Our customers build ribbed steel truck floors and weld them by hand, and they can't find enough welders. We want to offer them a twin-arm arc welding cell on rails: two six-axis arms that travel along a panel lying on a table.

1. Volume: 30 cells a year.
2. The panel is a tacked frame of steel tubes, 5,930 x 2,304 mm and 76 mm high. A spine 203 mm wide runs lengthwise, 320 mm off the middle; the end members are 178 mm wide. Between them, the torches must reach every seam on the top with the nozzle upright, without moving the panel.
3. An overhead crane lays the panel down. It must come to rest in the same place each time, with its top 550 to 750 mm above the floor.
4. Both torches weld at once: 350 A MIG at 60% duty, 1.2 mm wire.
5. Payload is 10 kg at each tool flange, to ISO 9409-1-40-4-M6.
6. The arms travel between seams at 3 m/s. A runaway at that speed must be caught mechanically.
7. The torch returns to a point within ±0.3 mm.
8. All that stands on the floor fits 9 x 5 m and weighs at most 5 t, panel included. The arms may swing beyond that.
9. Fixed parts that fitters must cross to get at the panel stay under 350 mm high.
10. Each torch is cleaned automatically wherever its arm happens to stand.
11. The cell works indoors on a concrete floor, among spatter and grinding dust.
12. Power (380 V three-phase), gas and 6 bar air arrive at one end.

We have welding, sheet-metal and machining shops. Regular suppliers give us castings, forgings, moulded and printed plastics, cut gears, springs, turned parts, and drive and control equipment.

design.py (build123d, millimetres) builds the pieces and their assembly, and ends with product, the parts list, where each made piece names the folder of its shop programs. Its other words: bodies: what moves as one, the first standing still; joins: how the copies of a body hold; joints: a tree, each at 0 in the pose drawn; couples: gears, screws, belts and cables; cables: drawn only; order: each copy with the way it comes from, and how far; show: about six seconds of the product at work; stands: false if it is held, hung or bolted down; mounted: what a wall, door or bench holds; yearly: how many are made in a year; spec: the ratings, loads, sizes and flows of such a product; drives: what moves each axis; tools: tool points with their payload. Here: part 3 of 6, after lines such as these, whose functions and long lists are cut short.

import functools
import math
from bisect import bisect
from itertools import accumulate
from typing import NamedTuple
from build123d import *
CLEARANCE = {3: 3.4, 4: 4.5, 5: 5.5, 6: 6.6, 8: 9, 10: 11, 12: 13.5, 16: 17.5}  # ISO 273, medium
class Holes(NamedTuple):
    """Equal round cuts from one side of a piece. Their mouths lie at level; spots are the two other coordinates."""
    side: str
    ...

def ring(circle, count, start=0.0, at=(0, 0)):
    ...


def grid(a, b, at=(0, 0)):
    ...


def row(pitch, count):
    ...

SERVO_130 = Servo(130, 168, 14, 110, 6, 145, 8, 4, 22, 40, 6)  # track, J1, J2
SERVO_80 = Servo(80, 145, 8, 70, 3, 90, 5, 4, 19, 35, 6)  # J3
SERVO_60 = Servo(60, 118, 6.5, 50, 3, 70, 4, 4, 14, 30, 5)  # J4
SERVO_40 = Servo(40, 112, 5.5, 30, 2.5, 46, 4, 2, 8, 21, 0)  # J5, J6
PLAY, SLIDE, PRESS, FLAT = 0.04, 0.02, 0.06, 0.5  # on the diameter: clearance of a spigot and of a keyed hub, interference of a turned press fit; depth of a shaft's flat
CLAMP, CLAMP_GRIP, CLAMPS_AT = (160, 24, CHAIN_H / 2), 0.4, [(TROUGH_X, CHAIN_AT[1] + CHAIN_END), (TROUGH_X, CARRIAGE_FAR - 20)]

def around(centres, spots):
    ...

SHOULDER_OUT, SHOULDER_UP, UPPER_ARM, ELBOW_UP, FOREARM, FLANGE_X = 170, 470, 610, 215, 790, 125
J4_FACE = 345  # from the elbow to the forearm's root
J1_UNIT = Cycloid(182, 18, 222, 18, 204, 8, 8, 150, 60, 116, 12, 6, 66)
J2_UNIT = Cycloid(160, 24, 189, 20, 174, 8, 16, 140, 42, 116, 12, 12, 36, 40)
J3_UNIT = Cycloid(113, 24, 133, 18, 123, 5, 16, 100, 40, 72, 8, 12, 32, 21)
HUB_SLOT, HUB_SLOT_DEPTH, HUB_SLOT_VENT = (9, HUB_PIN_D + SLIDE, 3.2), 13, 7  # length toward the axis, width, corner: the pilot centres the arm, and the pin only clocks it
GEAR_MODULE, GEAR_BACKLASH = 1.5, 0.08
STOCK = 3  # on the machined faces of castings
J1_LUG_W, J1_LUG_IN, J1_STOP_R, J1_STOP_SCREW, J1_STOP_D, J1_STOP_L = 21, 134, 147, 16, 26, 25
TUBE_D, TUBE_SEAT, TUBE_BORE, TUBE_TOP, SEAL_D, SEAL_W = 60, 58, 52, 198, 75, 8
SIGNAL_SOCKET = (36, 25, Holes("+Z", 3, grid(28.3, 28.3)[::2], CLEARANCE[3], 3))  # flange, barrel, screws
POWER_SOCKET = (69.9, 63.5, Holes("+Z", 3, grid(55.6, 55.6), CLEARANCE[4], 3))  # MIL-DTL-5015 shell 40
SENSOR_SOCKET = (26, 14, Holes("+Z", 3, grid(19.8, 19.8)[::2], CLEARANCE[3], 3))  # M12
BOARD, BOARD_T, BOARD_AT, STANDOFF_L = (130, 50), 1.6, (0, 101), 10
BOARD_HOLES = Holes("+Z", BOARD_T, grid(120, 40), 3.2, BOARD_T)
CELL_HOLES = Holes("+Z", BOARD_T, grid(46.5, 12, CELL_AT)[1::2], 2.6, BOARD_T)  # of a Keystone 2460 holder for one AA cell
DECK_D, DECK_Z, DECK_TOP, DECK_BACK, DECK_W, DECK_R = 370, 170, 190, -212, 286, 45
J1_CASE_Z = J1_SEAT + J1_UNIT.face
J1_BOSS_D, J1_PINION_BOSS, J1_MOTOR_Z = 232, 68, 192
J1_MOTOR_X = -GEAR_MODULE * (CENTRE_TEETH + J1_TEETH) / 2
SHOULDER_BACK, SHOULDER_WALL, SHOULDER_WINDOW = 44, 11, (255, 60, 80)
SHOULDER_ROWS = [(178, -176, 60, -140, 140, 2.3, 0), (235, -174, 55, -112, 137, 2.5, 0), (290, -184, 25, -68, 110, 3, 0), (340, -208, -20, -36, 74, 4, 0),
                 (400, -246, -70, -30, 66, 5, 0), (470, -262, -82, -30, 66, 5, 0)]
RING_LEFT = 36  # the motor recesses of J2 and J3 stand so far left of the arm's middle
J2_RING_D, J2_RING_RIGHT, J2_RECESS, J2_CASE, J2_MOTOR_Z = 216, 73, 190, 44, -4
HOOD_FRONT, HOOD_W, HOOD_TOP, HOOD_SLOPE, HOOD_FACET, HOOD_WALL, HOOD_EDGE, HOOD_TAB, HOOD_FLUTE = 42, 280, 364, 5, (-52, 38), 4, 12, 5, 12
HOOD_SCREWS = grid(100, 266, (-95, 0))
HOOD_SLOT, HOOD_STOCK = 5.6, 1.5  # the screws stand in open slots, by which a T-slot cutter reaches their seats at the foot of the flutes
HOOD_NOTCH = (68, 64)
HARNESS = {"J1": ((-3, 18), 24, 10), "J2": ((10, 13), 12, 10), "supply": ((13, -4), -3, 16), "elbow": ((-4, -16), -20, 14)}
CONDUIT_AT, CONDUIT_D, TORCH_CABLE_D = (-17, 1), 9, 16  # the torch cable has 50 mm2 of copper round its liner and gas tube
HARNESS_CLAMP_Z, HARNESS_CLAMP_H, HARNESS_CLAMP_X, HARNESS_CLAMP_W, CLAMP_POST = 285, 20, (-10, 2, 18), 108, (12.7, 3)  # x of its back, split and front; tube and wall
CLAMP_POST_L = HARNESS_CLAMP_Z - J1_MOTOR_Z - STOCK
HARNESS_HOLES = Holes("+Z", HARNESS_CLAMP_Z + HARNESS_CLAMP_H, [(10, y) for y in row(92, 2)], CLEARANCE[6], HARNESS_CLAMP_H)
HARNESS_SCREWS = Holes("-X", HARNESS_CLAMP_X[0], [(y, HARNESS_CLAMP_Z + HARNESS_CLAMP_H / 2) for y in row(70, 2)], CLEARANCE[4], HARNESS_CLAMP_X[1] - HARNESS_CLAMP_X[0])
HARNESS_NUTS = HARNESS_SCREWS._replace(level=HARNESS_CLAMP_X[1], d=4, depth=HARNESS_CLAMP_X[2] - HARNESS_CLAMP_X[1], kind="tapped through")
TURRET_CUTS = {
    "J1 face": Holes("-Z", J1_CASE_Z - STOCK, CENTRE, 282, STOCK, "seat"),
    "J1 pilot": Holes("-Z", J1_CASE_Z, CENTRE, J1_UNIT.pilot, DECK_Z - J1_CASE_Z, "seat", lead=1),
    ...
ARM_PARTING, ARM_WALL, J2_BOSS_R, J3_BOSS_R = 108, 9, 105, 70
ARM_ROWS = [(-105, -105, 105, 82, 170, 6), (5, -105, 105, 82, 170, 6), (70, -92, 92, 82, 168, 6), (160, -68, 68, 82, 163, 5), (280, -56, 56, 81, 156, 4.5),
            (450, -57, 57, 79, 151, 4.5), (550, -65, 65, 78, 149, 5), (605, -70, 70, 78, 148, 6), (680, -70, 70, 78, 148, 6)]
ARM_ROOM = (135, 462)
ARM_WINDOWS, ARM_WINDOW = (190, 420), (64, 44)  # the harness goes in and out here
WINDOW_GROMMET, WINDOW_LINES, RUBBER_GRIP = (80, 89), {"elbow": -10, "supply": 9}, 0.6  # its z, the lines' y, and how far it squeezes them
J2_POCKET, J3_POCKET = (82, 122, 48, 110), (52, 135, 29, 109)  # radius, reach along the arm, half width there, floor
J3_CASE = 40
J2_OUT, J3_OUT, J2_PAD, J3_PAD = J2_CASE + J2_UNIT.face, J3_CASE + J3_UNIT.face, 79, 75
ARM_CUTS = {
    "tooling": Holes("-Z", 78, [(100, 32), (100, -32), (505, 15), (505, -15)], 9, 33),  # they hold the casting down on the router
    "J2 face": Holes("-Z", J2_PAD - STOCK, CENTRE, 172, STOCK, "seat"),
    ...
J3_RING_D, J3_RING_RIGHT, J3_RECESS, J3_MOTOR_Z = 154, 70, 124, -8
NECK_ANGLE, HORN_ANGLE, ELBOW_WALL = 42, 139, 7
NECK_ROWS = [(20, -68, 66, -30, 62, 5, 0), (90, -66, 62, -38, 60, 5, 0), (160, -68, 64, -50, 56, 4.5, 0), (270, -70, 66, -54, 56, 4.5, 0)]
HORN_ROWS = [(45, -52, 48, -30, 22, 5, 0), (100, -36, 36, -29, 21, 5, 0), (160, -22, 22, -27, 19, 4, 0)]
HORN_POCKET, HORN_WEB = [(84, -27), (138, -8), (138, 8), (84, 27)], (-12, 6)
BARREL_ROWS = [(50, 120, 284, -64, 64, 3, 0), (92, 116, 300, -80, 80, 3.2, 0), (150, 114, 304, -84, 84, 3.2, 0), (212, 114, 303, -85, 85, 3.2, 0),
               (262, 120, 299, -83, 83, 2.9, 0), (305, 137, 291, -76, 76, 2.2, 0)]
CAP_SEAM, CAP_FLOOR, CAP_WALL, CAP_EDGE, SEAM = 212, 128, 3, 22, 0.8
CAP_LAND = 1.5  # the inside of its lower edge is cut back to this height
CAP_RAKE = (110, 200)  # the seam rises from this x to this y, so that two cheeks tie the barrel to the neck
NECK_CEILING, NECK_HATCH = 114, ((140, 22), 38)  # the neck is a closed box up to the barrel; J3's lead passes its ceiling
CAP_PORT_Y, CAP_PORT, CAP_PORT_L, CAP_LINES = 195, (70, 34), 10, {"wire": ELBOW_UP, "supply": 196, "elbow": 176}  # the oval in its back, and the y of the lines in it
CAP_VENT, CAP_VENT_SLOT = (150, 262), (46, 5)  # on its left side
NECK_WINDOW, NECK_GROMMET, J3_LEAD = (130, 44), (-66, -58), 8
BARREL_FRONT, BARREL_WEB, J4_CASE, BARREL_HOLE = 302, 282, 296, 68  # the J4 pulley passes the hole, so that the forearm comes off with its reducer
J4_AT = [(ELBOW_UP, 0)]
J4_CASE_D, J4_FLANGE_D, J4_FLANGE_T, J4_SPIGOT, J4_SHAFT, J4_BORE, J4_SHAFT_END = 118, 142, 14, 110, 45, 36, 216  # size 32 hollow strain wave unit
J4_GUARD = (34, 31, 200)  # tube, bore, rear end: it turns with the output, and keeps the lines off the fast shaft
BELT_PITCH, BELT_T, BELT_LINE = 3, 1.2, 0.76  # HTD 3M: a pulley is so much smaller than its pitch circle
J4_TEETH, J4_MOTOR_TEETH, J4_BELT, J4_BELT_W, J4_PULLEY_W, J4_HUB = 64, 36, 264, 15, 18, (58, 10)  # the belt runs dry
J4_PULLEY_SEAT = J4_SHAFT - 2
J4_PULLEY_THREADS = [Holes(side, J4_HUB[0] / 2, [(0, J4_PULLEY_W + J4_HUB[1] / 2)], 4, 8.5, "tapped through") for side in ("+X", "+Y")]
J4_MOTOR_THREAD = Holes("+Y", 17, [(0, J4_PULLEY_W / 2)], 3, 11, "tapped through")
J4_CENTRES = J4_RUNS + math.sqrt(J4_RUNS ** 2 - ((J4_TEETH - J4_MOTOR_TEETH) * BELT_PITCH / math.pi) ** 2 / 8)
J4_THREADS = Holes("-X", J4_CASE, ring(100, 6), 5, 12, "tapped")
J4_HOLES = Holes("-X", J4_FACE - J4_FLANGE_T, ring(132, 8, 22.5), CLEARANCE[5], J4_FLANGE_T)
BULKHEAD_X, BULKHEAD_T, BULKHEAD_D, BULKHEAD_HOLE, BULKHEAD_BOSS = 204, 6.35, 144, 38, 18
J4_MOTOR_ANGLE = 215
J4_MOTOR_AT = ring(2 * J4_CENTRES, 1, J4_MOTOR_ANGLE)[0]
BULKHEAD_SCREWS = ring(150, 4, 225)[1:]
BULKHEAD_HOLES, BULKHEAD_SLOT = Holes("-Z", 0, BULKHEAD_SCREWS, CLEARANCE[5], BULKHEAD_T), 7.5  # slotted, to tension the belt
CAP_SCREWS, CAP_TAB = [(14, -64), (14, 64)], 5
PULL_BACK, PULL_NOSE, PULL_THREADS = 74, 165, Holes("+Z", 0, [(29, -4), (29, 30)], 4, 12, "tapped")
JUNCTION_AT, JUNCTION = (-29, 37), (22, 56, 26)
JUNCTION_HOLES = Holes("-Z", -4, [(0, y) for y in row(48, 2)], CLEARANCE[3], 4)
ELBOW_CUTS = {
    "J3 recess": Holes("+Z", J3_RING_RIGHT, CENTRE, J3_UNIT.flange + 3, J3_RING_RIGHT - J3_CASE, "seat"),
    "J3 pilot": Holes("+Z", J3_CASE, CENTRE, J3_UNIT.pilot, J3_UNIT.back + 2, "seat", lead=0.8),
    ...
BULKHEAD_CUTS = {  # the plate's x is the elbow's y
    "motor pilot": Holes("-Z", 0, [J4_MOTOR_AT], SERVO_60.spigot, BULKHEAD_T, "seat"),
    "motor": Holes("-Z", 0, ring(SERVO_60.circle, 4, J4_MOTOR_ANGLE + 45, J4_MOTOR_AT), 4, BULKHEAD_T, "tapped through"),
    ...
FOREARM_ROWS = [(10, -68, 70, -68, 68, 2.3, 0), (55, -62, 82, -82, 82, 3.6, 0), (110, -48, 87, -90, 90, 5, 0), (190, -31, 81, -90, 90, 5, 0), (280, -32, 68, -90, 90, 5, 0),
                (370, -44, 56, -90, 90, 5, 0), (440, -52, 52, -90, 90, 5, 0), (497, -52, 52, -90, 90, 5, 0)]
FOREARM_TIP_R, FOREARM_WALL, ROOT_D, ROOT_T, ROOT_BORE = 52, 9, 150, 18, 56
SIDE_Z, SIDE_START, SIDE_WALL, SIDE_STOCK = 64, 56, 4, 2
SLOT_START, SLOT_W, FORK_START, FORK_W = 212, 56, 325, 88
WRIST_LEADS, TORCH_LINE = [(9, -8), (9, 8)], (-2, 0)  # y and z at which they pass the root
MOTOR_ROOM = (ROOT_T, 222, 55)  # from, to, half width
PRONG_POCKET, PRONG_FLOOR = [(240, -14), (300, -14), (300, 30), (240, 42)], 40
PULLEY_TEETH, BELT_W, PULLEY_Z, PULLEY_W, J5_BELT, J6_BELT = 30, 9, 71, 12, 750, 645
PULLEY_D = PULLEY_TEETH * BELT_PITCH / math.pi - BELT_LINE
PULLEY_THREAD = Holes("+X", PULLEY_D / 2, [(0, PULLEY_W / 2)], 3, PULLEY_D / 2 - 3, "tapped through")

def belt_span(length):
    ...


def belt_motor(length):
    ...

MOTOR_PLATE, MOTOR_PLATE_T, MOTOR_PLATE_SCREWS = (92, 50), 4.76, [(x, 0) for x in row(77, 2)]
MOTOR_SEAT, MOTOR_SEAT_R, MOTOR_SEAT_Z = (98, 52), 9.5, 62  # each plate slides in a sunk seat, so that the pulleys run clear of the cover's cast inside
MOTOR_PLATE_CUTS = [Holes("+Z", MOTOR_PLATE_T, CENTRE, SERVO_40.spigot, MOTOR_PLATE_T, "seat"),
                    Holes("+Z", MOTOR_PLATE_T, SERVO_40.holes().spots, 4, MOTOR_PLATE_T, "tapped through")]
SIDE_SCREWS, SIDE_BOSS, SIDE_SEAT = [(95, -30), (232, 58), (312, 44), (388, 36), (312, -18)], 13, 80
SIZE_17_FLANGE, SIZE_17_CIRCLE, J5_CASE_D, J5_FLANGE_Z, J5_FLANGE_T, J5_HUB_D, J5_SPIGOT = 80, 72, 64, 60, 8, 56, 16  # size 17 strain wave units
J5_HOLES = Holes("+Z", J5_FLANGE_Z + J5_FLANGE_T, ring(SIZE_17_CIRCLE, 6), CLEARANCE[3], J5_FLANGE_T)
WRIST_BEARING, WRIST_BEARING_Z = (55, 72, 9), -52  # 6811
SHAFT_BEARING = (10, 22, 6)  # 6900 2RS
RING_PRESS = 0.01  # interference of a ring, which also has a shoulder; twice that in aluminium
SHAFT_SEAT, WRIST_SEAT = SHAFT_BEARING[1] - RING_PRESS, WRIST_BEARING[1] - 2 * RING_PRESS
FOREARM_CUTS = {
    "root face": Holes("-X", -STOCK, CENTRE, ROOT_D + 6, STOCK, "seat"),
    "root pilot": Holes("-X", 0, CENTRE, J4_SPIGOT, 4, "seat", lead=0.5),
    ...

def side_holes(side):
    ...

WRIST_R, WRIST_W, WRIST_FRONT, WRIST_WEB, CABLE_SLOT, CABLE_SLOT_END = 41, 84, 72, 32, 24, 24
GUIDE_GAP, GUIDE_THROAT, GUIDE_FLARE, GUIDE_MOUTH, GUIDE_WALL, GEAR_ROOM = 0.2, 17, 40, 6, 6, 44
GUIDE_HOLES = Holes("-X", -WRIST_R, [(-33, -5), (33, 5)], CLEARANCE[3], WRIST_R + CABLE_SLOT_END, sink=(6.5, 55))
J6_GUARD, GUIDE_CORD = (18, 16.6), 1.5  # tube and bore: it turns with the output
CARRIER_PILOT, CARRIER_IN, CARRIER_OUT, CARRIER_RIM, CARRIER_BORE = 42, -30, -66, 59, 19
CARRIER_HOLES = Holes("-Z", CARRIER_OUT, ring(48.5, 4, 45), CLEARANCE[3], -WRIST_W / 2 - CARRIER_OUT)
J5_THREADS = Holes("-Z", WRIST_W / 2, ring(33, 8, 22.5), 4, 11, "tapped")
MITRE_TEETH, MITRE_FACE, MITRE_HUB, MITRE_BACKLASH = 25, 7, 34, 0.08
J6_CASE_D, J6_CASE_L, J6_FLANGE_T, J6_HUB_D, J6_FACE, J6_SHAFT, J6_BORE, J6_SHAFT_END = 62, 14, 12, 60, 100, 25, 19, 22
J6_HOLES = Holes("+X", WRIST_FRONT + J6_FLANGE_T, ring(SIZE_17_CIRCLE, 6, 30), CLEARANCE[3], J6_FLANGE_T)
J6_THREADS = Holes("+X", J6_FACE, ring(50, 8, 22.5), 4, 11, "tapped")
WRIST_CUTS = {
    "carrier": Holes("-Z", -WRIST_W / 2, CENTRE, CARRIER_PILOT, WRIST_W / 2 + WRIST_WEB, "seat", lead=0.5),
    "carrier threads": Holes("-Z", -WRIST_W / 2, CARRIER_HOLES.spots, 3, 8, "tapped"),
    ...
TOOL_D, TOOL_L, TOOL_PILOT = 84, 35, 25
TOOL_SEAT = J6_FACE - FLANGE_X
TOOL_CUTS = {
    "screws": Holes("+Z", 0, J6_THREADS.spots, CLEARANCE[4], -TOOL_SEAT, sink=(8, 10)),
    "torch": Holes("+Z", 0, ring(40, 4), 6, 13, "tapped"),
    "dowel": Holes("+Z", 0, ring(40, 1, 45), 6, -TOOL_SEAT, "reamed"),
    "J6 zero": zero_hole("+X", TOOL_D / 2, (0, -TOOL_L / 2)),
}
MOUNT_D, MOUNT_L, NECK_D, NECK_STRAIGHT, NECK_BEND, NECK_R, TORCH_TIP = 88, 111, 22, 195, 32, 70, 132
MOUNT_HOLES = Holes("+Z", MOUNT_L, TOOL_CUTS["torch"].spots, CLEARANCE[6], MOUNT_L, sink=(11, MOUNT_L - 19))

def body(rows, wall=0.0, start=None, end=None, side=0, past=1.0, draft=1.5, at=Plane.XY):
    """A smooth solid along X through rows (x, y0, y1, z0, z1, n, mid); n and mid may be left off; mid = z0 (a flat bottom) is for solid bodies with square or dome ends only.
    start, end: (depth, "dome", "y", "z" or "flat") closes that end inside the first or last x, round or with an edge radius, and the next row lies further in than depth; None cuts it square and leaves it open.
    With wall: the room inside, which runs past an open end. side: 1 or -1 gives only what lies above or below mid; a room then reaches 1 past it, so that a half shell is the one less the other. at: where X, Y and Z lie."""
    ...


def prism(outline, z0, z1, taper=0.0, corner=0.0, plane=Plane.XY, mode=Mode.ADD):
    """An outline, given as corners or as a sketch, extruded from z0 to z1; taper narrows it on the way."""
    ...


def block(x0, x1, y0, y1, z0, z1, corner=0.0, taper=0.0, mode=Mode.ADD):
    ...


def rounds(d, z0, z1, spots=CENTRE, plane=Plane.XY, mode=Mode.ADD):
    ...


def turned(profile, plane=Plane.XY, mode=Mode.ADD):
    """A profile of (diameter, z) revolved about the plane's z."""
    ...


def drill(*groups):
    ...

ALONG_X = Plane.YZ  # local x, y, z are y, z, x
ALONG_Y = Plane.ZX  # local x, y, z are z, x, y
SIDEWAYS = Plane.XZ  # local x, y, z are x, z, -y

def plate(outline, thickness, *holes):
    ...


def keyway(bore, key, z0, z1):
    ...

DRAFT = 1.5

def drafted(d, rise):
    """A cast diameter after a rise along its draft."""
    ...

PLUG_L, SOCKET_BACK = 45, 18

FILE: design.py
def connector(flange, barrel, holes):
    """A flanged socket with its keyed plug."""
    with BuildPart() as part:
        prism(grid(flange, flange), 0, holes.depth, corner=3)
        turned([(0, -SOCKET_BACK), (barrel, -SOCKET_BACK), (barrel, 8), (barrel + 5, 8), (barrel + 5, 22), (barrel + 1, 22), (barrel + 1, PLUG_L - 8), (barrel - 4, PLUG_L), (0, PLUG_L)])
        drill(holes)
    return part.part


def make_signal_connector():
    return connector(*SIGNAL_SOCKET)


def make_power_connector():
    return connector(*POWER_SOCKET)


def make_sensor_connector():
    return connector(*SENSOR_SOCKET)


def make_encoder_board():
    with BuildSketch() as outline:
        RectangleRounded(*BOARD, 2)
    return plate(outline.sketch, BOARD_T, BOARD_HOLES, CELL_HOLES)


# ================================================================ turret
UPRIGHT = Plane((0, 0, 0), x_dir=(0, 0, 1), z_dir=(0, -1, 0))  # rows rise; their y points backward and their z to the right
J2_PLANE = Plane((SHOULDER_OUT, 0, SHOULDER_UP), x_dir=(1, 0, 0), z_dir=(0, -1, 0))


def joint_ring(d, right):
    """The outside of a J2 or J3 housing, parted at z = 0."""
    left_d, right_d = drafted(d, RING_LEFT), drafted(d, right)
    return [(0, -RING_LEFT), (left_d - 6, -RING_LEFT), (left_d, 3 - RING_LEFT), (d, 0), (right_d, right - 2), (right_d - 4, right), (0, right)]


def joint_hollow(c, s, recess, motor, case, right):
    """Its cast hollow: the motor's recess on the left, the reducer's on the right, with stock on the seats."""
    hole, floor, pilot, flange = s.spigot - 2 * STOCK, case - c.back - 2 + STOCK, c.pilot - 2 * STOCK, c.flange - 1
    return [(0, -RING_LEFT - 20), (recess + 1, -RING_LEFT - 20), (recess - 2, motor - STOCK - 3), (recess - 8, motor - STOCK), (hole, motor - STOCK), (hole - 1, 0), (hole, floor),
            (pilot - 2, floor), (pilot, case + STOCK), (flange - 2, case + STOCK), (flange, right + 20), (0, right + 20)]


def deck_outline():
    with BuildSketch() as outline:
        Circle(DECK_D / 2)
        with Locations(((DECK_BACK + 60) / 2, 0)):
            RectangleRounded(60 - DECK_BACK, DECK_W, DECK_R)
    return outline.sketch


@functools.cache
def turret_outside():
    with BuildPart() as part:
        add(body(SHOULDER_ROWS, at=UPRIGHT))
        split(bisect_by=ALONG_X.offset(SHOULDER_BACK), keep=Keep.TOP)
        turned(joint_ring(J2_RING_D, J2_RING_RIGHT), J2_PLANE)
        turned(joint_hollow(J2_UNIT, SERVO_130, J2_RECESS, J2_MOTOR_Z, J2_CASE, J2_RING_RIGHT), J2_PLANE, Mode.SUBTRACT)
        prism(deck_outline(), DECK_Z, DECK_TOP)
        rounds(J1_BOSS_D, J1_CASE_Z - STOCK, DECK_Z)
        rounds(J1_PINION_BOSS, J1_CASE_Z - STOCK, DECK_Z, [(J1_MOTOR_X, 0)])
        rounds(170, DECK_TOP, J1_MOTOR_Z + STOCK, [(J1_MOTOR_X, 0)])
        rounds(16, DECK_TOP, J1_MOTOR_Z + STOCK, HOOD_SCREWS + HARNESS_HOLES.spots)
    return part.part


@functools.cache
def shoulder_core():
    """The room in the shoulder, which opens under the hood."""
    z, w, h = SHOULDER_WINDOW
    with BuildPart() as part:
        add(body(SHOULDER_ROWS, SHOULDER_WALL, at=UPRIGHT))
        block(SHOULDER_BACK + SHOULDER_WALL, 300, -200, 200, DECK_TOP + 2, SHOULDER_UP - J2_RING_D / 2 - 4, mode=Mode.INTERSECT)
        prism(grid(w, h, (0, z)), SHOULDER_BACK - 45, SHOULDER_BACK + 30, corner=20, plane=ALONG_X)
    return part.part


def gear_room_core():
    with BuildPart() as part:
        rounds(J1_UNIT.pilot - 2 * STOCK, J1_CASE_Z - STOCK - 30, DECK_Z - STOCK)
        rounds(TUBE_D - STOCK, DECK_Z - STOCK, J1_MOTOR_Z + 20)
    return part.part


def make_turret():
    with BuildPart() as part:
        add(turret_outside())
        add([shoulder_core(), gear_room_core()], mode=Mode.SUBTRACT)
        drill(*TURRET_CUTS.values())
    return part.part


def harness_clamp_half(x0, x1, width, *holes):
    """The halves squeeze the lines high above the cable tube, so that these twist below the clamp and not at their plugs."""
    top = HARNESS_HOLES.level
    with BuildPart() as part:
        block(x0, x1, -width / 2, width / 2, HARNESS_CLAMP_Z, top, corner=2)
        for _, y, d in HARNESS.values():
            rounds(d - CLAMP_GRIP, HARNESS_CLAMP_Z, top, [(HARNESS_CLAMP_X[1], y)], mode=Mode.SUBTRACT)
        drill(*holes)
    return part.part


def make_harness_clamp():
    return harness_clamp_half(*HARNESS_CLAMP_X[1:], HARNESS_CLAMP_W, HARNESS_HOLES, HARNESS_NUTS)


def make_harness_clamp_bar():
    return harness_clamp_half(*HARNESS_CLAMP_X[:2], HARNESS_CLAMP_W - 24, HARNESS_SCREWS)


def make_clamp_post():
    d, wall = CLAMP_POST
    return make_ring(d - 2 * wall, d, -CLAMP_POST_L / 2, CLAMP_POST_L / 2)


def make_stop_sleeve():
    return make_ring(J1_STOP_SCREW + 0.3, J1_STOP_D, 0, J1_STOP_L)


HOOD_ROOF = Plane((DECK_BACK, 0, HOOD_TOP), z_dir=(0, 0, 1)).rotated((0, -HOOD_SLOPE, 0))


def hood_body(inset, stock=0.0):
    """A box with round rear corners, a top that rises toward the shoulder, a facet on the right, and a flute for each screw."""
    back, half = DECK_BACK + 3 + inset, HOOD_W / 2 - inset
    facet = Plane((DECK_BACK, HOOD_FACET[0], HOOD_TOP), z_dir=(0, 0, 1)).rotated((HOOD_FACET[1], -HOOD_SLOPE, 0))
    with BuildSketch() as outline:
        Polygon((back, -half), (HOOD_FRONT - inset, -half), (HOOD_FRONT - inset, half), (back, half), align=None)
        fillet(outline.vertices().group_by(Axis.X)[0], DECK_R - 3 - inset)
    with BuildSketch() as flutes, Locations(*[(x, y + math.copysign(HOOD_FLUTE, y)) for x, y in HOOD_SCREWS]):
        SlotCenterToCenter(2 * HOOD_FLUTE, HOOD_FLUTE + 2 * inset, rotation=90)
    with BuildPart() as part:
        prism(outline.sketch, J1_MOTOR_Z, HOOD_TOP + 50, DRAFT)
        split(bisect_by=HOOD_ROOF.offset(-inset), keep=Keep.BOTTOM)
        split(bisect_by=facet.offset(-inset), keep=Keep.BOTTOM)
        roof = [f for f in part.faces() if f.normal_at().Z > 0.5]
        rim = [e for f in roof for e in f.edges() if e.center().X < HOOD_FRONT - inset - 10]
        fillet(list(set(rim)), HOOD_EDGE - inset)
        prism(flutes.sketch, J1_MOTOR_Z + (0 if inset else HOOD_TAB + stock), HOOD_TOP + 50, -DRAFT, mode=Mode.SUBTRACT)
    return part.part


HOOD_HOLES = Holes("+Z", J1_MOTOR_Z + HOOD_TAB, HOOD_SCREWS, HOOD_SLOT, HOOD_TAB)
HOOD_PORT = Plane((-95, -HOOD_W / 2, 262), z_dir=(0, -1, 0))  # blanked, for the user's lines


def hood_outside(stock=0.0):
    """stock: what the casting has on the screws' seats."""
    with BuildPart() as part:
        add(hood_body(0, stock))
        turned([(0, -4), (62, -4), (56, 5), (42, 6), (36, 16), (24, 16), (22, 1), (0, 1)], HOOD_PORT)
    return part.part


def hood_notch(out=0.0, mode=Mode.ADD):
    half = HOOD_NOTCH[1] / 2 + out
    block(HOOD_FRONT - HOOD_NOTCH[0] - out, HOOD_FRONT + 30, -half, half, J1_MOTOR_Z, HOOD_TOP + 50, corner=20 + out, mode=mode)


def make_hood_edge_strip():
    """It keeps the J2 loop off the cast edge of the notch."""
    with BuildPart() as part:
        hood_notch(0.1)
        hood_notch(-2, Mode.SUBTRACT)
        split(bisect_by=HOOD_ROOF.offset(2), keep=Keep.BOTTOM)
        split(bisect_by=HOOD_ROOF.offset(-HOOD_WALL - 2), keep=Keep.TOP)
        split(bisect_by=ALONG_X.offset(HOOD_FRONT - 10), keep=Keep.BOTTOM)
    return part.part


def hood_core():
    """The room inside, with the notch for the harness."""
    with BuildPart() as part:
        hood_notch()
        add(hood_body(HOOD_WALL))
        turned([(0, -10), (56, -10), (48, -3), (0, -3)], HOOD_PORT)
    return part.part


def make_turret_hood():
    with BuildPart() as part:
        add(hood_outside())
        add(hood_core(), mode=Mode.SUBTRACT)
        with BuildSketch(Plane.XY.offset(J1_MOTOR_Z)), Locations(*[(x, y + math.copysign(HOOD_FLUTE / 2, y)) for x, y in HOOD_SCREWS]):
            SlotCenterToCenter(HOOD_FLUTE, HOOD_SLOT, rotation=90)
        extrude(amount=HOOD_TAB, mode=Mode.SUBTRACT)
    return part.part


# ================================================================ upper arm
def teardrop(at, way, radius, reach, half, floor):
    """A pocket round a joint's screws, drawn out along the arm."""
    tangent = math.atan2(half, reach) + math.acos(radius / math.hypot(reach, half))
    x, y = radius * math.cos(tangent), radius * math.sin(tangent)
    with BuildSketch() as outline:
        with BuildLine():
            Polyline((at + way * x, y), (at + way * reach, half), (at + way * reach, -half), (at + way * x, -y))
            ThreePointArc((at + way * x, -y), (at - way * radius, 0), (at + way * x, y))
        make_face()
        fillet([v for v in outline.vertices() if abs(v.X - at - way * reach) < 1], 12)
    with BuildPart() as pocket:
        prism(outline.sketch, 175, floor, taper=2)
        fillet(pocket.faces().sort_by(Axis.Z)[0].edges(), 4)
    return pocket.part


def arm_rows():
    return [(*r, ARM_PARTING) for r in ARM_ROWS]


@functools.cache
def upper_arm_outside():
    with BuildPart() as part:
        add(body(arm_rows(), start=(J2_BOSS_R, "z"), end=(J3_BOSS_R, "z")))
        for x, face, d in ((0, J2_PAD, J2_UNIT.hub + 22), (UPPER_ARM, J3_PAD, J3_UNIT.hub + 14)):
            turned([(0, face - STOCK), (d, face - STOCK), (d + 3, face + 20), (0, face + 20)], Plane.XY.shift_origin((x, 0, 0)))
        add([teardrop(0, 1, *J2_POCKET), teardrop(UPPER_ARM, -1, *J3_POCKET)], mode=Mode.SUBTRACT)
    return part.part


def arm_windows(z0, z1):
    with BuildSketch() as outline, Locations(*[(x, 0) for x in ARM_WINDOWS]):
        SlotOverall(*ARM_WINDOW)
    prism(outline.sketch, z1, z0, taper=2)


@functools.cache
def upper_arm_core():
    with BuildPart() as part:
        add(body(arm_rows()[2:-2], ARM_WALL))
        block(*ARM_ROOM, -100, 100, 0, 200, mode=Mode.INTERSECT)
        arm_windows(52, ARM_PARTING - 10)
    return part.part


def make_upper_arm():
    with BuildPart() as part:
        add(upper_arm_outside())
        add(upper_arm_core(), mode=Mode.SUBTRACT)
        drill(*ARM_CUTS.values())
        for pin in (ARM_CUTS["J2 pin"], ARM_CUTS["J3 pin"]):
            prism(grid(*HUB_SLOT[:2], pin.spots[0]), pin.level, pin.level + HUB_SLOT_DEPTH, corner=HUB_SLOT[2], mode=Mode.SUBTRACT)
    return part.part


def oval_grommet(size, z0, z1, lines):
    """Slit rubber that shuts a window against spatter and grips the lines in it, each as (place, diameter)."""
    with BuildPart() as part:
        with BuildSketch(Plane.XY.offset(z0)):
            SlotOverall(*size)
        extrude(amount=z1 - z0)
        for spot, d in lines:
            rounds(d - RUBBER_GRIP, z0, z1, [spot], mode=Mode.SUBTRACT)
    return part.part


def make_window_grommet():
    return oval_grommet(ARM_WINDOW, *WINDOW_GROMMET, [((0, y), HARNESS[line][2]) for line, y in WINDOW_LINES.items()])


# ================================================================ elbow
NECK = Plane.XY.rotated((0, 0, NECK_ANGLE))
HORN = Plane.XY.rotated((0, 0, HORN_ANGLE))
J4_PLANE = Plane((0, ELBOW_UP, 0), x_dir=(0, 1, 0), z_dir=(1, 0, 0))


NECK_WALL = Plane((0, 0, 0), x_dir=(0, 0, 1), z_dir=NECK.y_dir)  # its y runs along the neck


def cap_seat(out, back=-50, top=400):
    """What the cap takes of the barrel, seen from the side and grown by out."""
    x, y = CAP_RAKE
    return [(back, CAP_FLOOR - out), (x + out / 2, CAP_FLOOR - out), (CAP_SEAM - SEAM + out, y - out / 2), (CAP_SEAM - SEAM + out, top), (back, top)]


@functools.cache
def elbow_outside():
    with BuildPart() as part:
        add(body(BARREL_ROWS[1:]))
        add(body(NECK_ROWS, at=NECK))
        prism(cap_seat(SEAM), -100, 100, mode=Mode.SUBTRACT)
        add(body(HORN_ROWS, end=(16, "z"), at=HORN))
        turned(joint_ring(J3_RING_D, J3_RING_RIGHT))
        turned(joint_hollow(J3_UNIT, SERVO_80, J3_RECESS, J3_MOTOR_Z, J3_CASE, J3_RING_RIGHT), mode=Mode.SUBTRACT)
        for floor, out in zip(HORN_WEB, (-35, 28)):
            prism(HORN_POCKET, out, floor, taper=3, corner=5, plane=HORN, mode=Mode.SUBTRACT)
    return part.part


def bulkhead_bosses():
    with BuildPart() as part:
        rounds(BULKHEAD_BOSS, BULKHEAD_X + BULKHEAD_T - 2, BARREL_WEB + 2, BULKHEAD_SCREWS, J4_PLANE)
    return part.part

@functools.cache
def elbow_core():
    """The rooms of barrel and neck, with the way for J3's lead and the hole for the J4 shaft."""
    with BuildPart() as neck:
        add(body(NECK_ROWS, ELBOW_WALL, at=NECK))
        prism([(J3_RING_D / 2 + 2, -100), (250, -100), (250, 100), (J3_RING_D / 2 + 2, 100)], -100, 100, plane=NECK, mode=Mode.INTERSECT)
        block(-100, 300, -100, NECK_CEILING, -100, 100, mode=Mode.INTERSECT)
    (x, z), hatch = NECK_HATCH
    with BuildPart() as part:
        add(body(BARREL_ROWS[1:], ELBOW_WALL))
        block(CAP_RAKE[0] - 10, BARREL_WEB, 0, 400, -100, 100, mode=Mode.INTERSECT)
        add(neck.part)
        rounds(hatch, NECK_CEILING - 6, CAP_FLOOR + 12, [(z, x)], ALONG_Y)
        rounds(NECK_WINDOW[1], -105, -30, [(0, NECK_WINDOW[0])], NECK_WALL)
        rounds(BARREL_HOLE, BARREL_WEB - 5, BARREL_FRONT + 35, plane=J4_PLANE)
    return part.part


def make_elbow():
    with BuildPart() as part:
        add(elbow_outside())
        add(elbow_core(), mode=Mode.SUBTRACT)
        add(bulkhead_bosses())
        drill(*ELBOW_CUTS.values())
    return part.part


CAP_BACK = Plane((BARREL_ROWS[0][0], CAP_PORT_Y, 0), x_dir=(0, 1, 0), z_dir=(1, 0, 0))
CAP_HOLES = Holes("-X", 40, around(J4_AT, CAP_SCREWS), CLEARANCE[4], BULKHEAD_X - 40, sink=(10, BULKHEAD_X - 40 - CAP_TAB))


def make_elbow_cap():
    rows = BARREL_ROWS[:4]
    with BuildPart() as part:
        add(body(rows, start=(CAP_EDGE, "flat")))
        with BuildPart(mode=Mode.PRIVATE) as room:
            add(body(rows, CAP_WALL, start=(CAP_EDGE, "flat")))
            rounds(10 + 2 * 2.5, 40, BULKHEAD_X, CAP_SCREWS, J4_PLANE, Mode.SUBTRACT)
            for y, z in CAP_SCREWS:  # a web ties each screw's tube to the wall
                block(40, BULKHEAD_X - 1, ELBOW_UP + y - 2, ELBOW_UP + y + 2, z, 1.5 * z, mode=Mode.SUBTRACT)
            with BuildSketch(CAP_BACK):
                SlotOverall(*[size + 2 * CAP_WALL for size in CAP_PORT])
            extrude(amount=CAP_PORT_L, mode=Mode.SUBTRACT)
        add(room.part, mode=Mode.SUBTRACT)
        above = room.part.split(ALONG_Y.offset(CAP_FLOOR + CAP_LAND))
        extrude(above.faces().filter_by(Axis.Y).sort_by(Axis.Y)[0], 2 * CAP_LAND, dir=(0, -1, 0), mode=Mode.SUBTRACT)
        prism(cap_seat(0), -100, 100, mode=Mode.INTERSECT)
        with BuildSketch(CAP_BACK.offset(-1)):
            SlotOverall(*CAP_PORT)
        extrude(amount=CAP_PORT_L + 2, mode=Mode.SUBTRACT)
        with BuildSketch(Plane.XY.offset(-100)), Locations(*[(CAP_VENT[0], CAP_VENT[1] + y) for y in row(8, 4)]):
            SlotOverall(*CAP_VENT_SLOT)
        extrude(amount=50, mode=Mode.SUBTRACT)
        drill(CAP_HOLES)
    return part.part


def make_cap_grommet():
    sizes = {"wire": CONDUIT_D, **{line: d for line, (_, _, d) in HARNESS.items()}}
    return oval_grommet([size + 0.4 for size in CAP_PORT], 0, CAP_PORT_L, [((y - CAP_PORT_Y, 0), sizes[line]) for line, y in CAP_LINES.items()])


def make_neck_grommet():
    return make_ring(J3_LEAD - RUBBER_GRIP, NECK_WINDOW[1] + 1, *NECK_GROMMET)


def make_pull_drive():
    """Two-roll slave drive, in the coordinates of the J4 motor plate; wire and supply line enter its back."""
    back, nose = PULL_BACK - BULKHEAD_X, PULL_NOSE - BULKHEAD_X
    with BuildPart() as part:
        block(-18, 36, -13, 40, back + 26, nose - 17, corner=4)
        block(-30, 16, -13, 13, back, back + 26, corner=4)
        block(22, 36, -11, 37, nose - 17, 0, corner=3)  # foot
        rounds(38, 36, 72, [(16, back + 50)], ALONG_X)  # motor
        rounds(22, nose - 17, nose)  # socket of the torch cable
        drill(PULL_THREADS)
    return part.part


def bulkhead_outline():
    with BuildSketch() as outline:
        Circle(BULKHEAD_D / 2)
        with Locations(*BULKHEAD_SCREWS):
            Circle(8)
            SlotOverall(BULKHEAD_SLOT, BULKHEAD_HOLES.d, rotation=J4_MOTOR_ANGLE, mode=Mode.SUBTRACT)
        with Locations(Location(J4_MOTOR_AT, J4_MOTOR_ANGLE)):
            RectangleRounded(SERVO_60.frame + 2, SERVO_60.frame + 2, 7)
        Circle(BULKHEAD_HOLE / 2, mode=Mode.SUBTRACT)
    return outline.sketch


def make_j4_motor_plate():
    return plate(bulkhead_outline(), BULKHEAD_T, *BULKHEAD_CUTS.values())


def make_junction_block():
    """Parts the harness into the leads of J3 to J6, each on a keyed plug."""
    w, l, h = JUNCTION
    with BuildPart() as part:
        block(-w / 2, w / 2, -l / 2, l / 2, -4, 0, corner=2)
        block(-w / 2, w / 2, -l / 2 + 8, l / 2 - 8, -h, -4, corner=2)
        drill(JUNCTION_HOLES)
    return part.part


def make_j4_reducer():
    """Circular spline and the inner ring of the crossed roller bearing, in the elbow's x."""
    d = J4_CASE_D - PLAY
    with BuildPart() as part:
        turned([(J4_SHAFT + 0.1, J4_CASE), (d - 1.6, J4_CASE), (d, J4_CASE + 0.8), (d, 320), (96, 320), (96, 326), (104, 326), (104, 334), (82, 334), (82, 305.9), (J4_SHAFT + 0.1, 305.9)], ALONG_X)
        drill(J4_THREADS)
    return part.part


def make_j4_reducer_output():
    spigot, back = J4_SPIGOT - PLAY, J4_FACE - J4_FLANGE_T
    with BuildPart() as part:
        turned([(96.1, 321), (J4_CASE_D, 321), (J4_CASE_D, back), (J4_FLANGE_D, back), (J4_FLANGE_D, J4_FACE), (spigot, J4_FACE), (spigot, J4_FACE + 2.5), (spigot - 1, J4_FACE + 3), (J4_SHAFT + 0.1, J4_FACE + 3),
                (J4_SHAFT + 0.1, 338), (78, 338), (78, 306.5), (81, 306.5), (81, 334.1), (104.1, 334.1), (104.1, 325.9), (96.1, 325.9)], ALONG_X)
        drill(J4_HOLES)
    return part.part


def make_j4_wave_generator():
    seat, end = J4_SHAFT_END + J4_PULLEY_W + J4_HUB[1], J4_FACE - 1
    with BuildPart() as part:
        turned([(J4_BORE, J4_SHAFT_END), (J4_PULLEY_SEAT - 1, J4_SHAFT_END), (J4_PULLEY_SEAT, J4_SHAFT_END + 0.5), (J4_PULLEY_SEAT, seat), (J4_SHAFT, seat), (J4_SHAFT, 306), (77, 306), (77, 320), (J4_SHAFT, 320),
                (J4_SHAFT, 330), (60, 330), (60, 337.9), (J4_SHAFT, 337.9), (J4_SHAFT, end), (J4_BORE, end)], ALONG_X)
        for turn in (0, 90):  # flats for the pulley's set screws
            prism(grid(2, 20, (J4_PULLEY_SEAT / 2 - FLAT + 1, 0)), seat - J4_HUB[1], seat, plane=Plane(ALONG_X.location * Rot(0, 0, turn)), mode=Mode.SUBTRACT)
    return part.part


def guard_tube(d, bore, back, flange, collar, front):
    """Its flange comes pressed into the reducer's output, and both mouths are eased."""
    with BuildPart() as part:
        turned([(bore + 0.6, back), (d - 0.4, back), (d, back + 0.5), (d, collar), (flange, collar), (flange, front), (bore + 2, front), (bore, front - 1), (bore, back + 1)], ALONG_X)
    return part.part


def make_j4_guard_tube():
    return guard_tube(*J4_GUARD, J4_SHAFT + 0.1 + PRESS / 2, J4_FACE, J4_FACE + 3)


def pulley_d(teeth):
    return teeth * BELT_PITCH / math.pi - BELT_LINE


def pulley_rim(teeth, width, belt_width, flanged=True):
    d, rim = pulley_d(teeth), (width - belt_width - 1) / 2 * flanged
    rounds(d, 0, width)
    rounds(1.8, rim, width - rim, ring(d - 0.6, teeth), mode=Mode.SUBTRACT)
    if flanged:
        rounds(d + 4, 0, rim)
        rounds(d + 4, width - rim, width)


def make_j4_pulley():
    length = J4_PULLEY_W + J4_HUB[1]
    with BuildPart() as part:
        pulley_rim(J4_TEETH, J4_PULLEY_W, J4_BELT_W, False)
        rounds(J4_HUB[0], J4_PULLEY_W, length)
        rounds(J4_PULLEY_SEAT + SLIDE, 0, length, mode=Mode.SUBTRACT)
        drill(*J4_PULLEY_THREADS)
    return part.part


def make_j4_motor_pulley():
    with BuildPart() as part:
        pulley_rim(J4_MOTOR_TEETH, J4_PULLEY_W, J4_BELT_W)
        rounds(SERVO_60.shaft + SLIDE, 0, J4_PULLEY_W, mode=Mode.SUBTRACT)
        keyway(SERVO_60.shaft, SERVO_60.key, 0, J4_PULLEY_W)
        drill(J4_MOTOR_THREAD)
    return part.part


# ================================================================ forearm
@functools.cache
def forearm_body(wall=0):
    return body(FOREARM_ROWS, wall, end=(FOREARM_TIP_R, "z"))


@functools.cache
def forearm_outside():
    with BuildPart() as part:
        add(forearm_body())
        for s in (-1, 1):
            block(SIDE_START - SIDE_STOCK, 520, -100, 100, s * (SIDE_Z + SIDE_STOCK), s * 100, mode=Mode.SUBTRACT)
            prism(PRONG_POCKET, s * (SIDE_Z + SIDE_STOCK), s * PRONG_FLOOR, taper=3, corner=8, mode=Mode.SUBTRACT)
        turned([(0, -STOCK), (ROOT_D, -STOCK), (ROOT_D, ROOT_T - 3), (ROOT_D - 6, ROOT_T), (0, ROOT_T)], ALONG_X)
    return part.part


@functools.cache
def forearm_core():
    """The room of the two wrist motors, and the slot between the prongs in which the torch cable lies."""
    start, end, half = MOTOR_ROOM
    rows = [(*r[:3], -min(r[4], half + FOREARM_WALL), min(r[4], half + FOREARM_WALL), *r[5:]) for r in FOREARM_ROWS[:5]]
    with BuildSketch() as slot:
        Polygon((SLOT_START - 20, -SLOT_W / 2), (FORK_START - 16, -SLOT_W / 2), (FORK_START, -FORK_W / 2), (530, -FORK_W / 2), (530, FORK_W / 2), (FORK_START, FORK_W / 2), (FORK_START - 16, SLOT_W / 2),
                (SLOT_START - 20, SLOT_W / 2), align=None)
        fillet(slot.vertices().group_by(Axis.X)[0], SLOT_W / 2 - 2)
        fillet([v for v in slot.vertices() if FORK_START - 17 < v.X < FORK_START + 1], 12)
    with BuildPart() as part:
        add(body(rows, FOREARM_WALL))
        block(start, end, -100, 100, -100, 100, mode=Mode.INTERSECT)
        prism(slot.sketch, -105, 80, plane=SIDEWAYS)
        rounds(ROOT_BORE, -35, start + 5, plane=ALONG_X)
    return part.part


def make_forearm():
    with BuildPart() as part:
        add(forearm_outside())
        add(forearm_core(), mode=Mode.SUBTRACT)
        for s, length in ((-1, J6_BELT), (1, J5_BELT)):
            block(SIDE_START - SEAM, 520, -100, 100, s * SIDE_Z, s * 100, mode=Mode.SUBTRACT)
            prism(grid(*MOTOR_SEAT, belt_motor(length)), s * MOTOR_SEAT_Z, s * SIDE_Z, corner=MOTOR_SEAT_R, mode=Mode.SUBTRACT)
        drill(*FOREARM_CUTS.values())
    return part.part


def make_root_grommet():
    """It grips the leads of the wrist motors, so that they twist in J4 and not at their plugs; the torch cable slides in it."""
    with BuildPart() as part:
        turned([(0, 6), (ROOT_BORE + 1, 6), (ROOT_BORE + 1, ROOT_T - 3), (ROOT_BORE - 2, ROOT_T - 1), (0, ROOT_T - 1)], ALONG_X)
        rounds(6 - RUBBER_GRIP, 6, ROOT_T, WRIST_LEADS, ALONG_X, Mode.SUBTRACT)
        rounds(TORCH_CABLE_D + 2, 6, ROOT_T, [TORCH_LINE], ALONG_X, Mode.SUBTRACT)
    return part.part


@functools.cache
def side_cover_outside():
    """The right cover, with stock on its joint face."""
    with BuildPart() as part:
        add(forearm_body())
        block(SIDE_START + 0.5, 520, -100, 100, SIDE_Z - SIDE_STOCK, 100, taper=DRAFT, mode=Mode.INTERSECT)
    return part.part


@functools.cache
def side_cover_core():
    """Its hollow; each screw's boss runs into the nearest wall."""
    face = SIDE_Z - SIDE_STOCK
    with BuildSketch() as bosses:
        for x, y in SIDE_SCREWS:
            with Locations((x, y + math.copysign(20, y))):
                SlotCenterToCenter(40, SIDE_BOSS + 2, rotation=90)
    with BuildPart() as part:
        add(forearm_body(SIDE_WALL))
        block(SIDE_START + SIDE_WALL + 1.5, 520, -100, 100, face, 100, taper=DRAFT, mode=Mode.INTERSECT)
        prism(bosses.sketch, 100, face - 1, taper=DRAFT, mode=Mode.SUBTRACT)
    return part.part


@functools.cache
def make_right_cover():
    with BuildPart() as part:
        add(side_cover_outside())
        add(side_cover_core(), mode=Mode.SUBTRACT)
        split(bisect_by=Plane.XY.offset(SIDE_Z), keep=Keep.TOP)
        drill(side_holes("+Z"))
    return part.part


def make_left_cover():
    with BuildPart() as part:
        mirror(make_right_cover(), Plane.XY)
    return part.part


def motor_plate_outline():
    with BuildSketch() as outline:
        RectangleRounded(*MOTOR_PLATE, 8)
        with Locations(*MOTOR_PLATE_SCREWS):
            SlotOverall(8, 4.8, mode=Mode.SUBTRACT)  # to tension the belt
    return outline.sketch


def make_wrist_motor_plate():
    return plate(motor_plate_outline(), MOTOR_PLATE_T, *MOTOR_PLATE_CUTS)


def make_pulley():
    with BuildPart() as part:
        pulley_rim(PULLEY_TEETH, PULLEY_W, BELT_W)
        rounds(SERVO_40.shaft + 0.02, 0, PULLEY_W, mode=Mode.SUBTRACT)
        drill(PULLEY_THREAD)
    return part.part


def belt(length):
    """The belt's back, from the pulley at the origin to the one on -x; its teeth are left off."""
    with BuildPart() as part:
        with BuildSketch(), Locations((-belt_span(length) / 2, 0)):
            SlotCenterToCenter(belt_span(length), PULLEY_D + 2 * BELT_T)
            SlotCenterToCenter(belt_span(length), PULLEY_D, mode=Mode.SUBTRACT)
        extrude(amount=BELT_W / 2, both=True)
    return part.part


def make_j4_belt():
    """From the large pulley at the origin to the motor's on +x; its teeth are left off."""
    large, small = pulley_d(J4_TEETH) / 2, pulley_d(J4_MOTOR_TEETH) / 2
    slope = math.acos((large - small) / J4_CENTRES)
    with BuildPart() as part:
        for out, mode in ((BELT_T, Mode.ADD), (0, Mode.SUBTRACT)):
            (a, b), (c, d) = [[(x + (r + out) * math.cos(slope), s * (r + out) * math.sin(slope)) for s in (1, -1)] for x, r in ((0, large), (J4_CENTRES, small))]
            with BuildSketch():
                with BuildLine():
                    ThreePointArc(a, (-large - out, 0), b)
                    Line(b, d)
                    ThreePointArc(d, (J4_CENTRES + small + out, 0), c)
                    Line(c, a)
                make_face()
            extrude(amount=J4_BELT_W / 2, both=True, mode=mode)
    return part.part


# ================================================================ wrist: the J5 pieces stand about z, the J6 pieces about x
def shaft_flat(z0, z1):
    block(SERVO_40.shaft / 2 - FLAT, SERVO_40.shaft, -SERVO_40.shaft, SERVO_40.shaft, z0, z1, mode=Mode.SUBTRACT)


def make_j5_reducer():
    d, top = J5_CASE_D - PLAY, J5_FLANGE_Z + J5_FLANGE_T
    with BuildPart() as part:
        turned([(J5_HUB_D + 0.1, 45), (d - 1, 45), (d, 45.5), (d, J5_FLANGE_Z), (SIZE_17_FLANGE, J5_FLANGE_Z), (SIZE_17_FLANGE, top), (8.1, top), (8.1, 64.1), (J5_HUB_D + 0.1, 64.1),
                (J5_HUB_D + 0.1, 54.1), (60, 54.1), (60, 47.9), (J5_HUB_D + 0.1, 47.9)])
        drill(J5_HOLES)
    return part.part


def make_j5_reducer_output():
    face = WRIST_W / 2
    with BuildPart() as part:
        turned([(0, face - 1.5), (J5_SPIGOT - 1, face - 1.5), (J5_SPIGOT - PLAY, face - 1), (J5_SPIGOT - PLAY, face), (J5_HUB_D, face), (J5_HUB_D, 48), (59.5, 48), (59.5, 54), (J5_HUB_D, 54), (J5_HUB_D, 63.5),
                (43, 63.5), (43, 56.9), (0, 56.9)])
        drill(J5_THREADS)
    return part.part


def make_j5_wave_generator():
    end = PULLEY_Z + PULLEY_W
    with BuildPart() as part:
        turned([(0, 57), (42, 57), (42, 64), (8, 64), (8, end - 0.5), (7, end), (0, end)])
        shaft_flat(PULLEY_Z, end)
    return part.part


def wrist_outline():
    with BuildSketch() as outline:
        Circle(WRIST_R)
        with Locations((WRIST_FRONT / 2, 0)):
            Rectangle(WRIST_FRONT, 2 * WRIST_R)
    return outline.sketch


def make_wrist_housing():
    with BuildPart() as part:
        prism(wrist_outline(), -WRIST_W / 2, WRIST_W / 2)
        block(-WRIST_R, CABLE_SLOT_END, -WRIST_R, WRIST_R, -CABLE_SLOT / 2, CABLE_SLOT / 2, mode=Mode.SUBTRACT)  # for the cable guide
        drill(*WRIST_CUTS.values())
    return part.part


def make_cable_guide():
    half, throat, room = CABLE_SLOT / 2 - GUIDE_GAP, GUIDE_THROAT / 2, GUIDE_MOUTH + GUIDE_WALL
    bore, groove, middle = J6_GUARD[0] + 0.4, J6_GUARD[0] + 1.6 * GUIDE_CORD, GUIDE_MOUTH + GUIDE_WALL / 2
    with BuildSketch() as flare:
        with Locations((GUIDE_MOUTH, 0)):
            Rectangle(2 * WRIST_R, 2 * WRIST_R, align=(Align.MAX, Align.CENTER))
        with Locations(*[(GUIDE_MOUTH, s * (throat + GUIDE_FLARE)) for s in (-1, 1)]):
            Circle(GUIDE_FLARE, mode=Mode.SUBTRACT)
    with BuildPart() as part:
        prism(wrist_outline(), -half, half)
        split(bisect_by=ALONG_X.offset(CABLE_SLOT_END), keep=Keep.BOTTOM)
        prism(flare.sketch, -throat, throat, mode=Mode.SUBTRACT)
        turned([(0, GUIDE_MOUTH), (bore, GUIDE_MOUTH), (bore, middle - 1), (groove, middle - 1), (groove, middle + 1), (bore, middle + 1), (bore, room), (GEAR_ROOM, room), (GEAR_ROOM, CABLE_SLOT_END),
                (0, CABLE_SLOT_END)], ALONG_X, Mode.SUBTRACT)
        drill(GUIDE_HOLES)
    return part.part


CARRIER = [(SHAFT_SEAT, CARRIER_IN), (CARRIER_PILOT - 1.6, CARRIER_IN), (CARRIER_PILOT - PLAY, CARRIER_IN - 0.8), (CARRIER_PILOT - PLAY, -WRIST_W / 2), (WRIST_BEARING[0] - 1, -WRIST_W / 2),
           (WRIST_BEARING[0] + RING_PRESS, -WRIST_W / 2 - 0.5), (WRIST_BEARING[0] + RING_PRESS, WRIST_BEARING_Z - WRIST_BEARING[2]), (CARRIER_RIM, WRIST_BEARING_Z - WRIST_BEARING[2]), (CARRIER_RIM, CARRIER_OUT),
           (SHAFT_SEAT, CARRIER_OUT), (SHAFT_SEAT, CARRIER_OUT + SHAFT_BEARING[2]), (CARRIER_BORE, CARRIER_OUT + SHAFT_BEARING[2]), (CARRIER_BORE, CARRIER_IN - SHAFT_BEARING[2]),
           (SHAFT_SEAT, CARRIER_IN - SHAFT_BEARING[2])]


def make_bearing_carrier():
    """The wrist's left trunnion, in which the J6 cross shaft runs."""
    with BuildPart() as part:
        turned(CARRIER)
        drill(CARRIER_HOLES)
    return part.part


def mitre_teeth(plane, hub_end):
    """A straight mitre gear about the plane's z, with its apex at the origin and a gap on the plane's x. Its teeth are those of the spur gear on its back cone."""
    cone, pressure = GEAR_MODULE * MITRE_TEETH / math.sqrt(2), math.radians(20)  # the cone distance, which is also that gear's pitch radius
    inner, tip, root = 1 - MITRE_FACE / cone, GEAR_MODULE, -1.25 * GEAR_MODULE
    back = lambda high, scale=1.0: (math.sqrt(2) * (cone + high) * scale, (cone - high) * scale / math.sqrt(2))
    involute = lambda a: math.tan(a) - a
    half = lambda r: (math.pi * GEAR_MODULE / 2 + MITRE_BACKLASH) / (2 * cone) - involute(pressure) + involute(math.acos(min(cone * math.cos(pressure) / r, 1)))
    flank = [(cone + h, half(cone + h)) for h in (root, -0.5 * tip, 0, 0.6 * tip, 1.3 * tip)]
    gap = [(r * math.cos(a) - cone, s * r * math.sin(a)) for s in (1, -1) for r, a in flank[::s]]
    cutter = Solid.make_loft([Wire.make_polygon([(back(h, k)[0] / 2, y * k, back(h, k)[1]) for h, y in gap]) for k in (0.9 * inner, 1.1)], ruled=True)
    heel = MITRE_HUB / math.sqrt(2) - cone
    turned([(0, back(heel, inner)[1]), back(heel, inner), back(tip, inner), back(tip), back(heel), (MITRE_HUB, hub_end), (0, hub_end)], plane)
    add([plane * cutter.rotate(Axis.Z, k * 360 / MITRE_TEETH) for k in range(MITRE_TEETH)], mode=Mode.SUBTRACT)


def make_mitre_pinion():
    """With its shaft."""
    end, seat = -PULLEY_Z - PULLEY_W, SHAFT_BEARING[0] + RING_PRESS
    with BuildPart() as part:
        mitre_teeth(Plane((0, 0, 0), x_dir=(-1, 0, 0), z_dir=(0, 0, -1)), 25)
        turned([(0, -25), (13, -25), (13, CARRIER_IN), (seat, CARRIER_IN), (seat, -PULLEY_Z), (8, -PULLEY_Z), (8, end + 0.5), (7, end), (0, end)])
        shaft_flat(end, -PULLEY_Z)
    return part.part


def make_mitre_wheel():
    end, seat = J6_SHAFT_END + 12, J6_SHAFT - PRESS / 2
    with BuildPart() as part:
        mitre_teeth(Plane((0, 0, 0), x_dir=(0, 0, -1), z_dir=(1, 0, 0)), end)
        turned([(0, 10), (J6_BORE + 5, 10), (J6_BORE, J6_SHAFT_END), (seat, J6_SHAFT_END), (seat, end), (0, end)], ALONG_X, Mode.SUBTRACT)
    return part.part


def make_j6_reducer():
    d, back, front = J6_CASE_D - PLAY, WRIST_FRONT - J6_CASE_L, WRIST_FRONT + J6_FLANGE_T
    with BuildPart() as part:
        turned([(J6_SHAFT + 0.1, back), (d - 1, back), (d, back + 0.5), (d, WRIST_FRONT), (SIZE_17_FLANGE, WRIST_FRONT), (SIZE_17_FLANGE, front), (54.1, front), (54.1, 81.1), (60, 81.1), (60, 74.9),
                (54.1, 74.9), (54.1, 62.9), (J6_SHAFT + 0.1, 62.9)], ALONG_X)
        drill(J6_HOLES)
    return part.part


def make_j6_reducer_output():
    hub = J6_HUB_D - PLAY
    with BuildPart() as part:
        turned([(44, 63.5), (54, 63.5), (54, 75), (59.5, 75), (59.5, 81), (54, 81), (54, 85), (hub, 85), (hub, J6_FACE - 0.5), (hub - 1, J6_FACE), (J6_SHAFT + 0.1, J6_FACE), (J6_SHAFT + 0.1, 72.1), (44, 72.1)], ALONG_X)
        drill(J6_THREADS)
    return part.part


def make_j6_wave_generator():
    with BuildPart() as part:
        turned([(J6_BORE, J6_SHAFT_END), (J6_SHAFT - 1, J6_SHAFT_END), (J6_SHAFT, J6_SHAFT_END + 0.5), (J6_SHAFT, 63), (43, 63), (43, 72), (J6_SHAFT, 72), (J6_SHAFT, J6_FACE - 4), (J6_BORE, J6_FACE - 4)], ALONG_X)
    return part.part


def make_j6_guard_tube():
    return guard_tube(*J6_GUARD, GUIDE_MOUTH + 0.5, J6_SHAFT + 0.1 + PRESS / 2, J6_FACE - 3, J6_FACE)


TOOL_FLANGE = [(TOOL_PILOT + 1, 0), (TOOL_D - 2, 0), (TOOL_D, -1), (TOOL_D, 1 - TOOL_L), (TOOL_D - 2, -TOOL_L), (J6_HUB_D + 1.6, -TOOL_L), (J6_HUB_D, 0.8 - TOOL_L), (J6_HUB_D, TOOL_SEAT),
               (TOOL_PILOT, TOOL_SEAT), (TOOL_PILOT, -0.5)]


def make_tool_flange():
    with BuildPart() as part:
        turned(TOOL_FLANGE)
        drill(*TOOL_CUTS.values())
    return part.part


TORCH_SOCKET = 10


def make_torch_mount():
    """Insulated collision sensor; the torch cable plugs into its back."""
    with BuildPart() as part:
        turned([(J6_BORE, -5), (TOOL_PILOT - 1, -5), (TOOL_PILOT - PLAY, -4.5), (TOOL_PILOT - PLAY, 0), (70, 0), (70, 12), (MOUNT_D - 4, 16), (MOUNT_D, 22), (MOUNT_D, 78), (MOUNT_D - 10, 92), (58, 96), (52, MOUNT_L),
                (NECK_D, MOUNT_L), (NECK_D, MOUNT_L - 30), (0, MOUNT_L - 30), (0, TORCH_SOCKET), (J6_BORE, TORCH_SOCKET)])
        rounds(TOOL_CUTS["dowel"].d - SLIDE, -5, 0, TOOL_CUTS["dowel"].spots)
        drill(MOUNT_HOLES)
    return part.part


def neck_end():
    """Where the neck's bend ends, and the way that the nozzle points."""
    a = math.radians(NECK_BEND)
    return Vector(-NECK_R * (1 - math.cos(a)), 0, NECK_STRAIGHT + NECK_R * math.sin(a)), Vector(-math.sin(a), 0, math.cos(a))


def make_torch_neck():
    end, way = neck_end()
    with BuildPart() as part:
        with BuildLine() as path:
            straight = Line((0, 0, MOUNT_L - 30), (0, 0, NECK_STRAIGHT))
            TangentArc(straight @ 1, end, tangent=(0, 0, 1))
        with BuildSketch(Plane.XY.offset(MOUNT_L - 30)):
            Circle(NECK_D / 2)
            Circle(4, mode=Mode.SUBTRACT)
        sweep(path=path.line)
        turned([(8, 0), (NECK_D, 0), (NECK_D, 55), (25, 57), (25, TORCH_TIP - 25), (19, TORCH_TIP - 3), (16, TORCH_TIP - 3), (20, TORCH_TIP - 30), (8, TORCH_TIP - 30), (6, TORCH_TIP),
                (1.4, TORCH_TIP), (1.4, TORCH_TIP - 35), (8, TORCH_TIP - 40)], Plane(end, x_dir=(0, 1, 0), z_dir=way))  # gas nozzle and contact tip
    return part.part
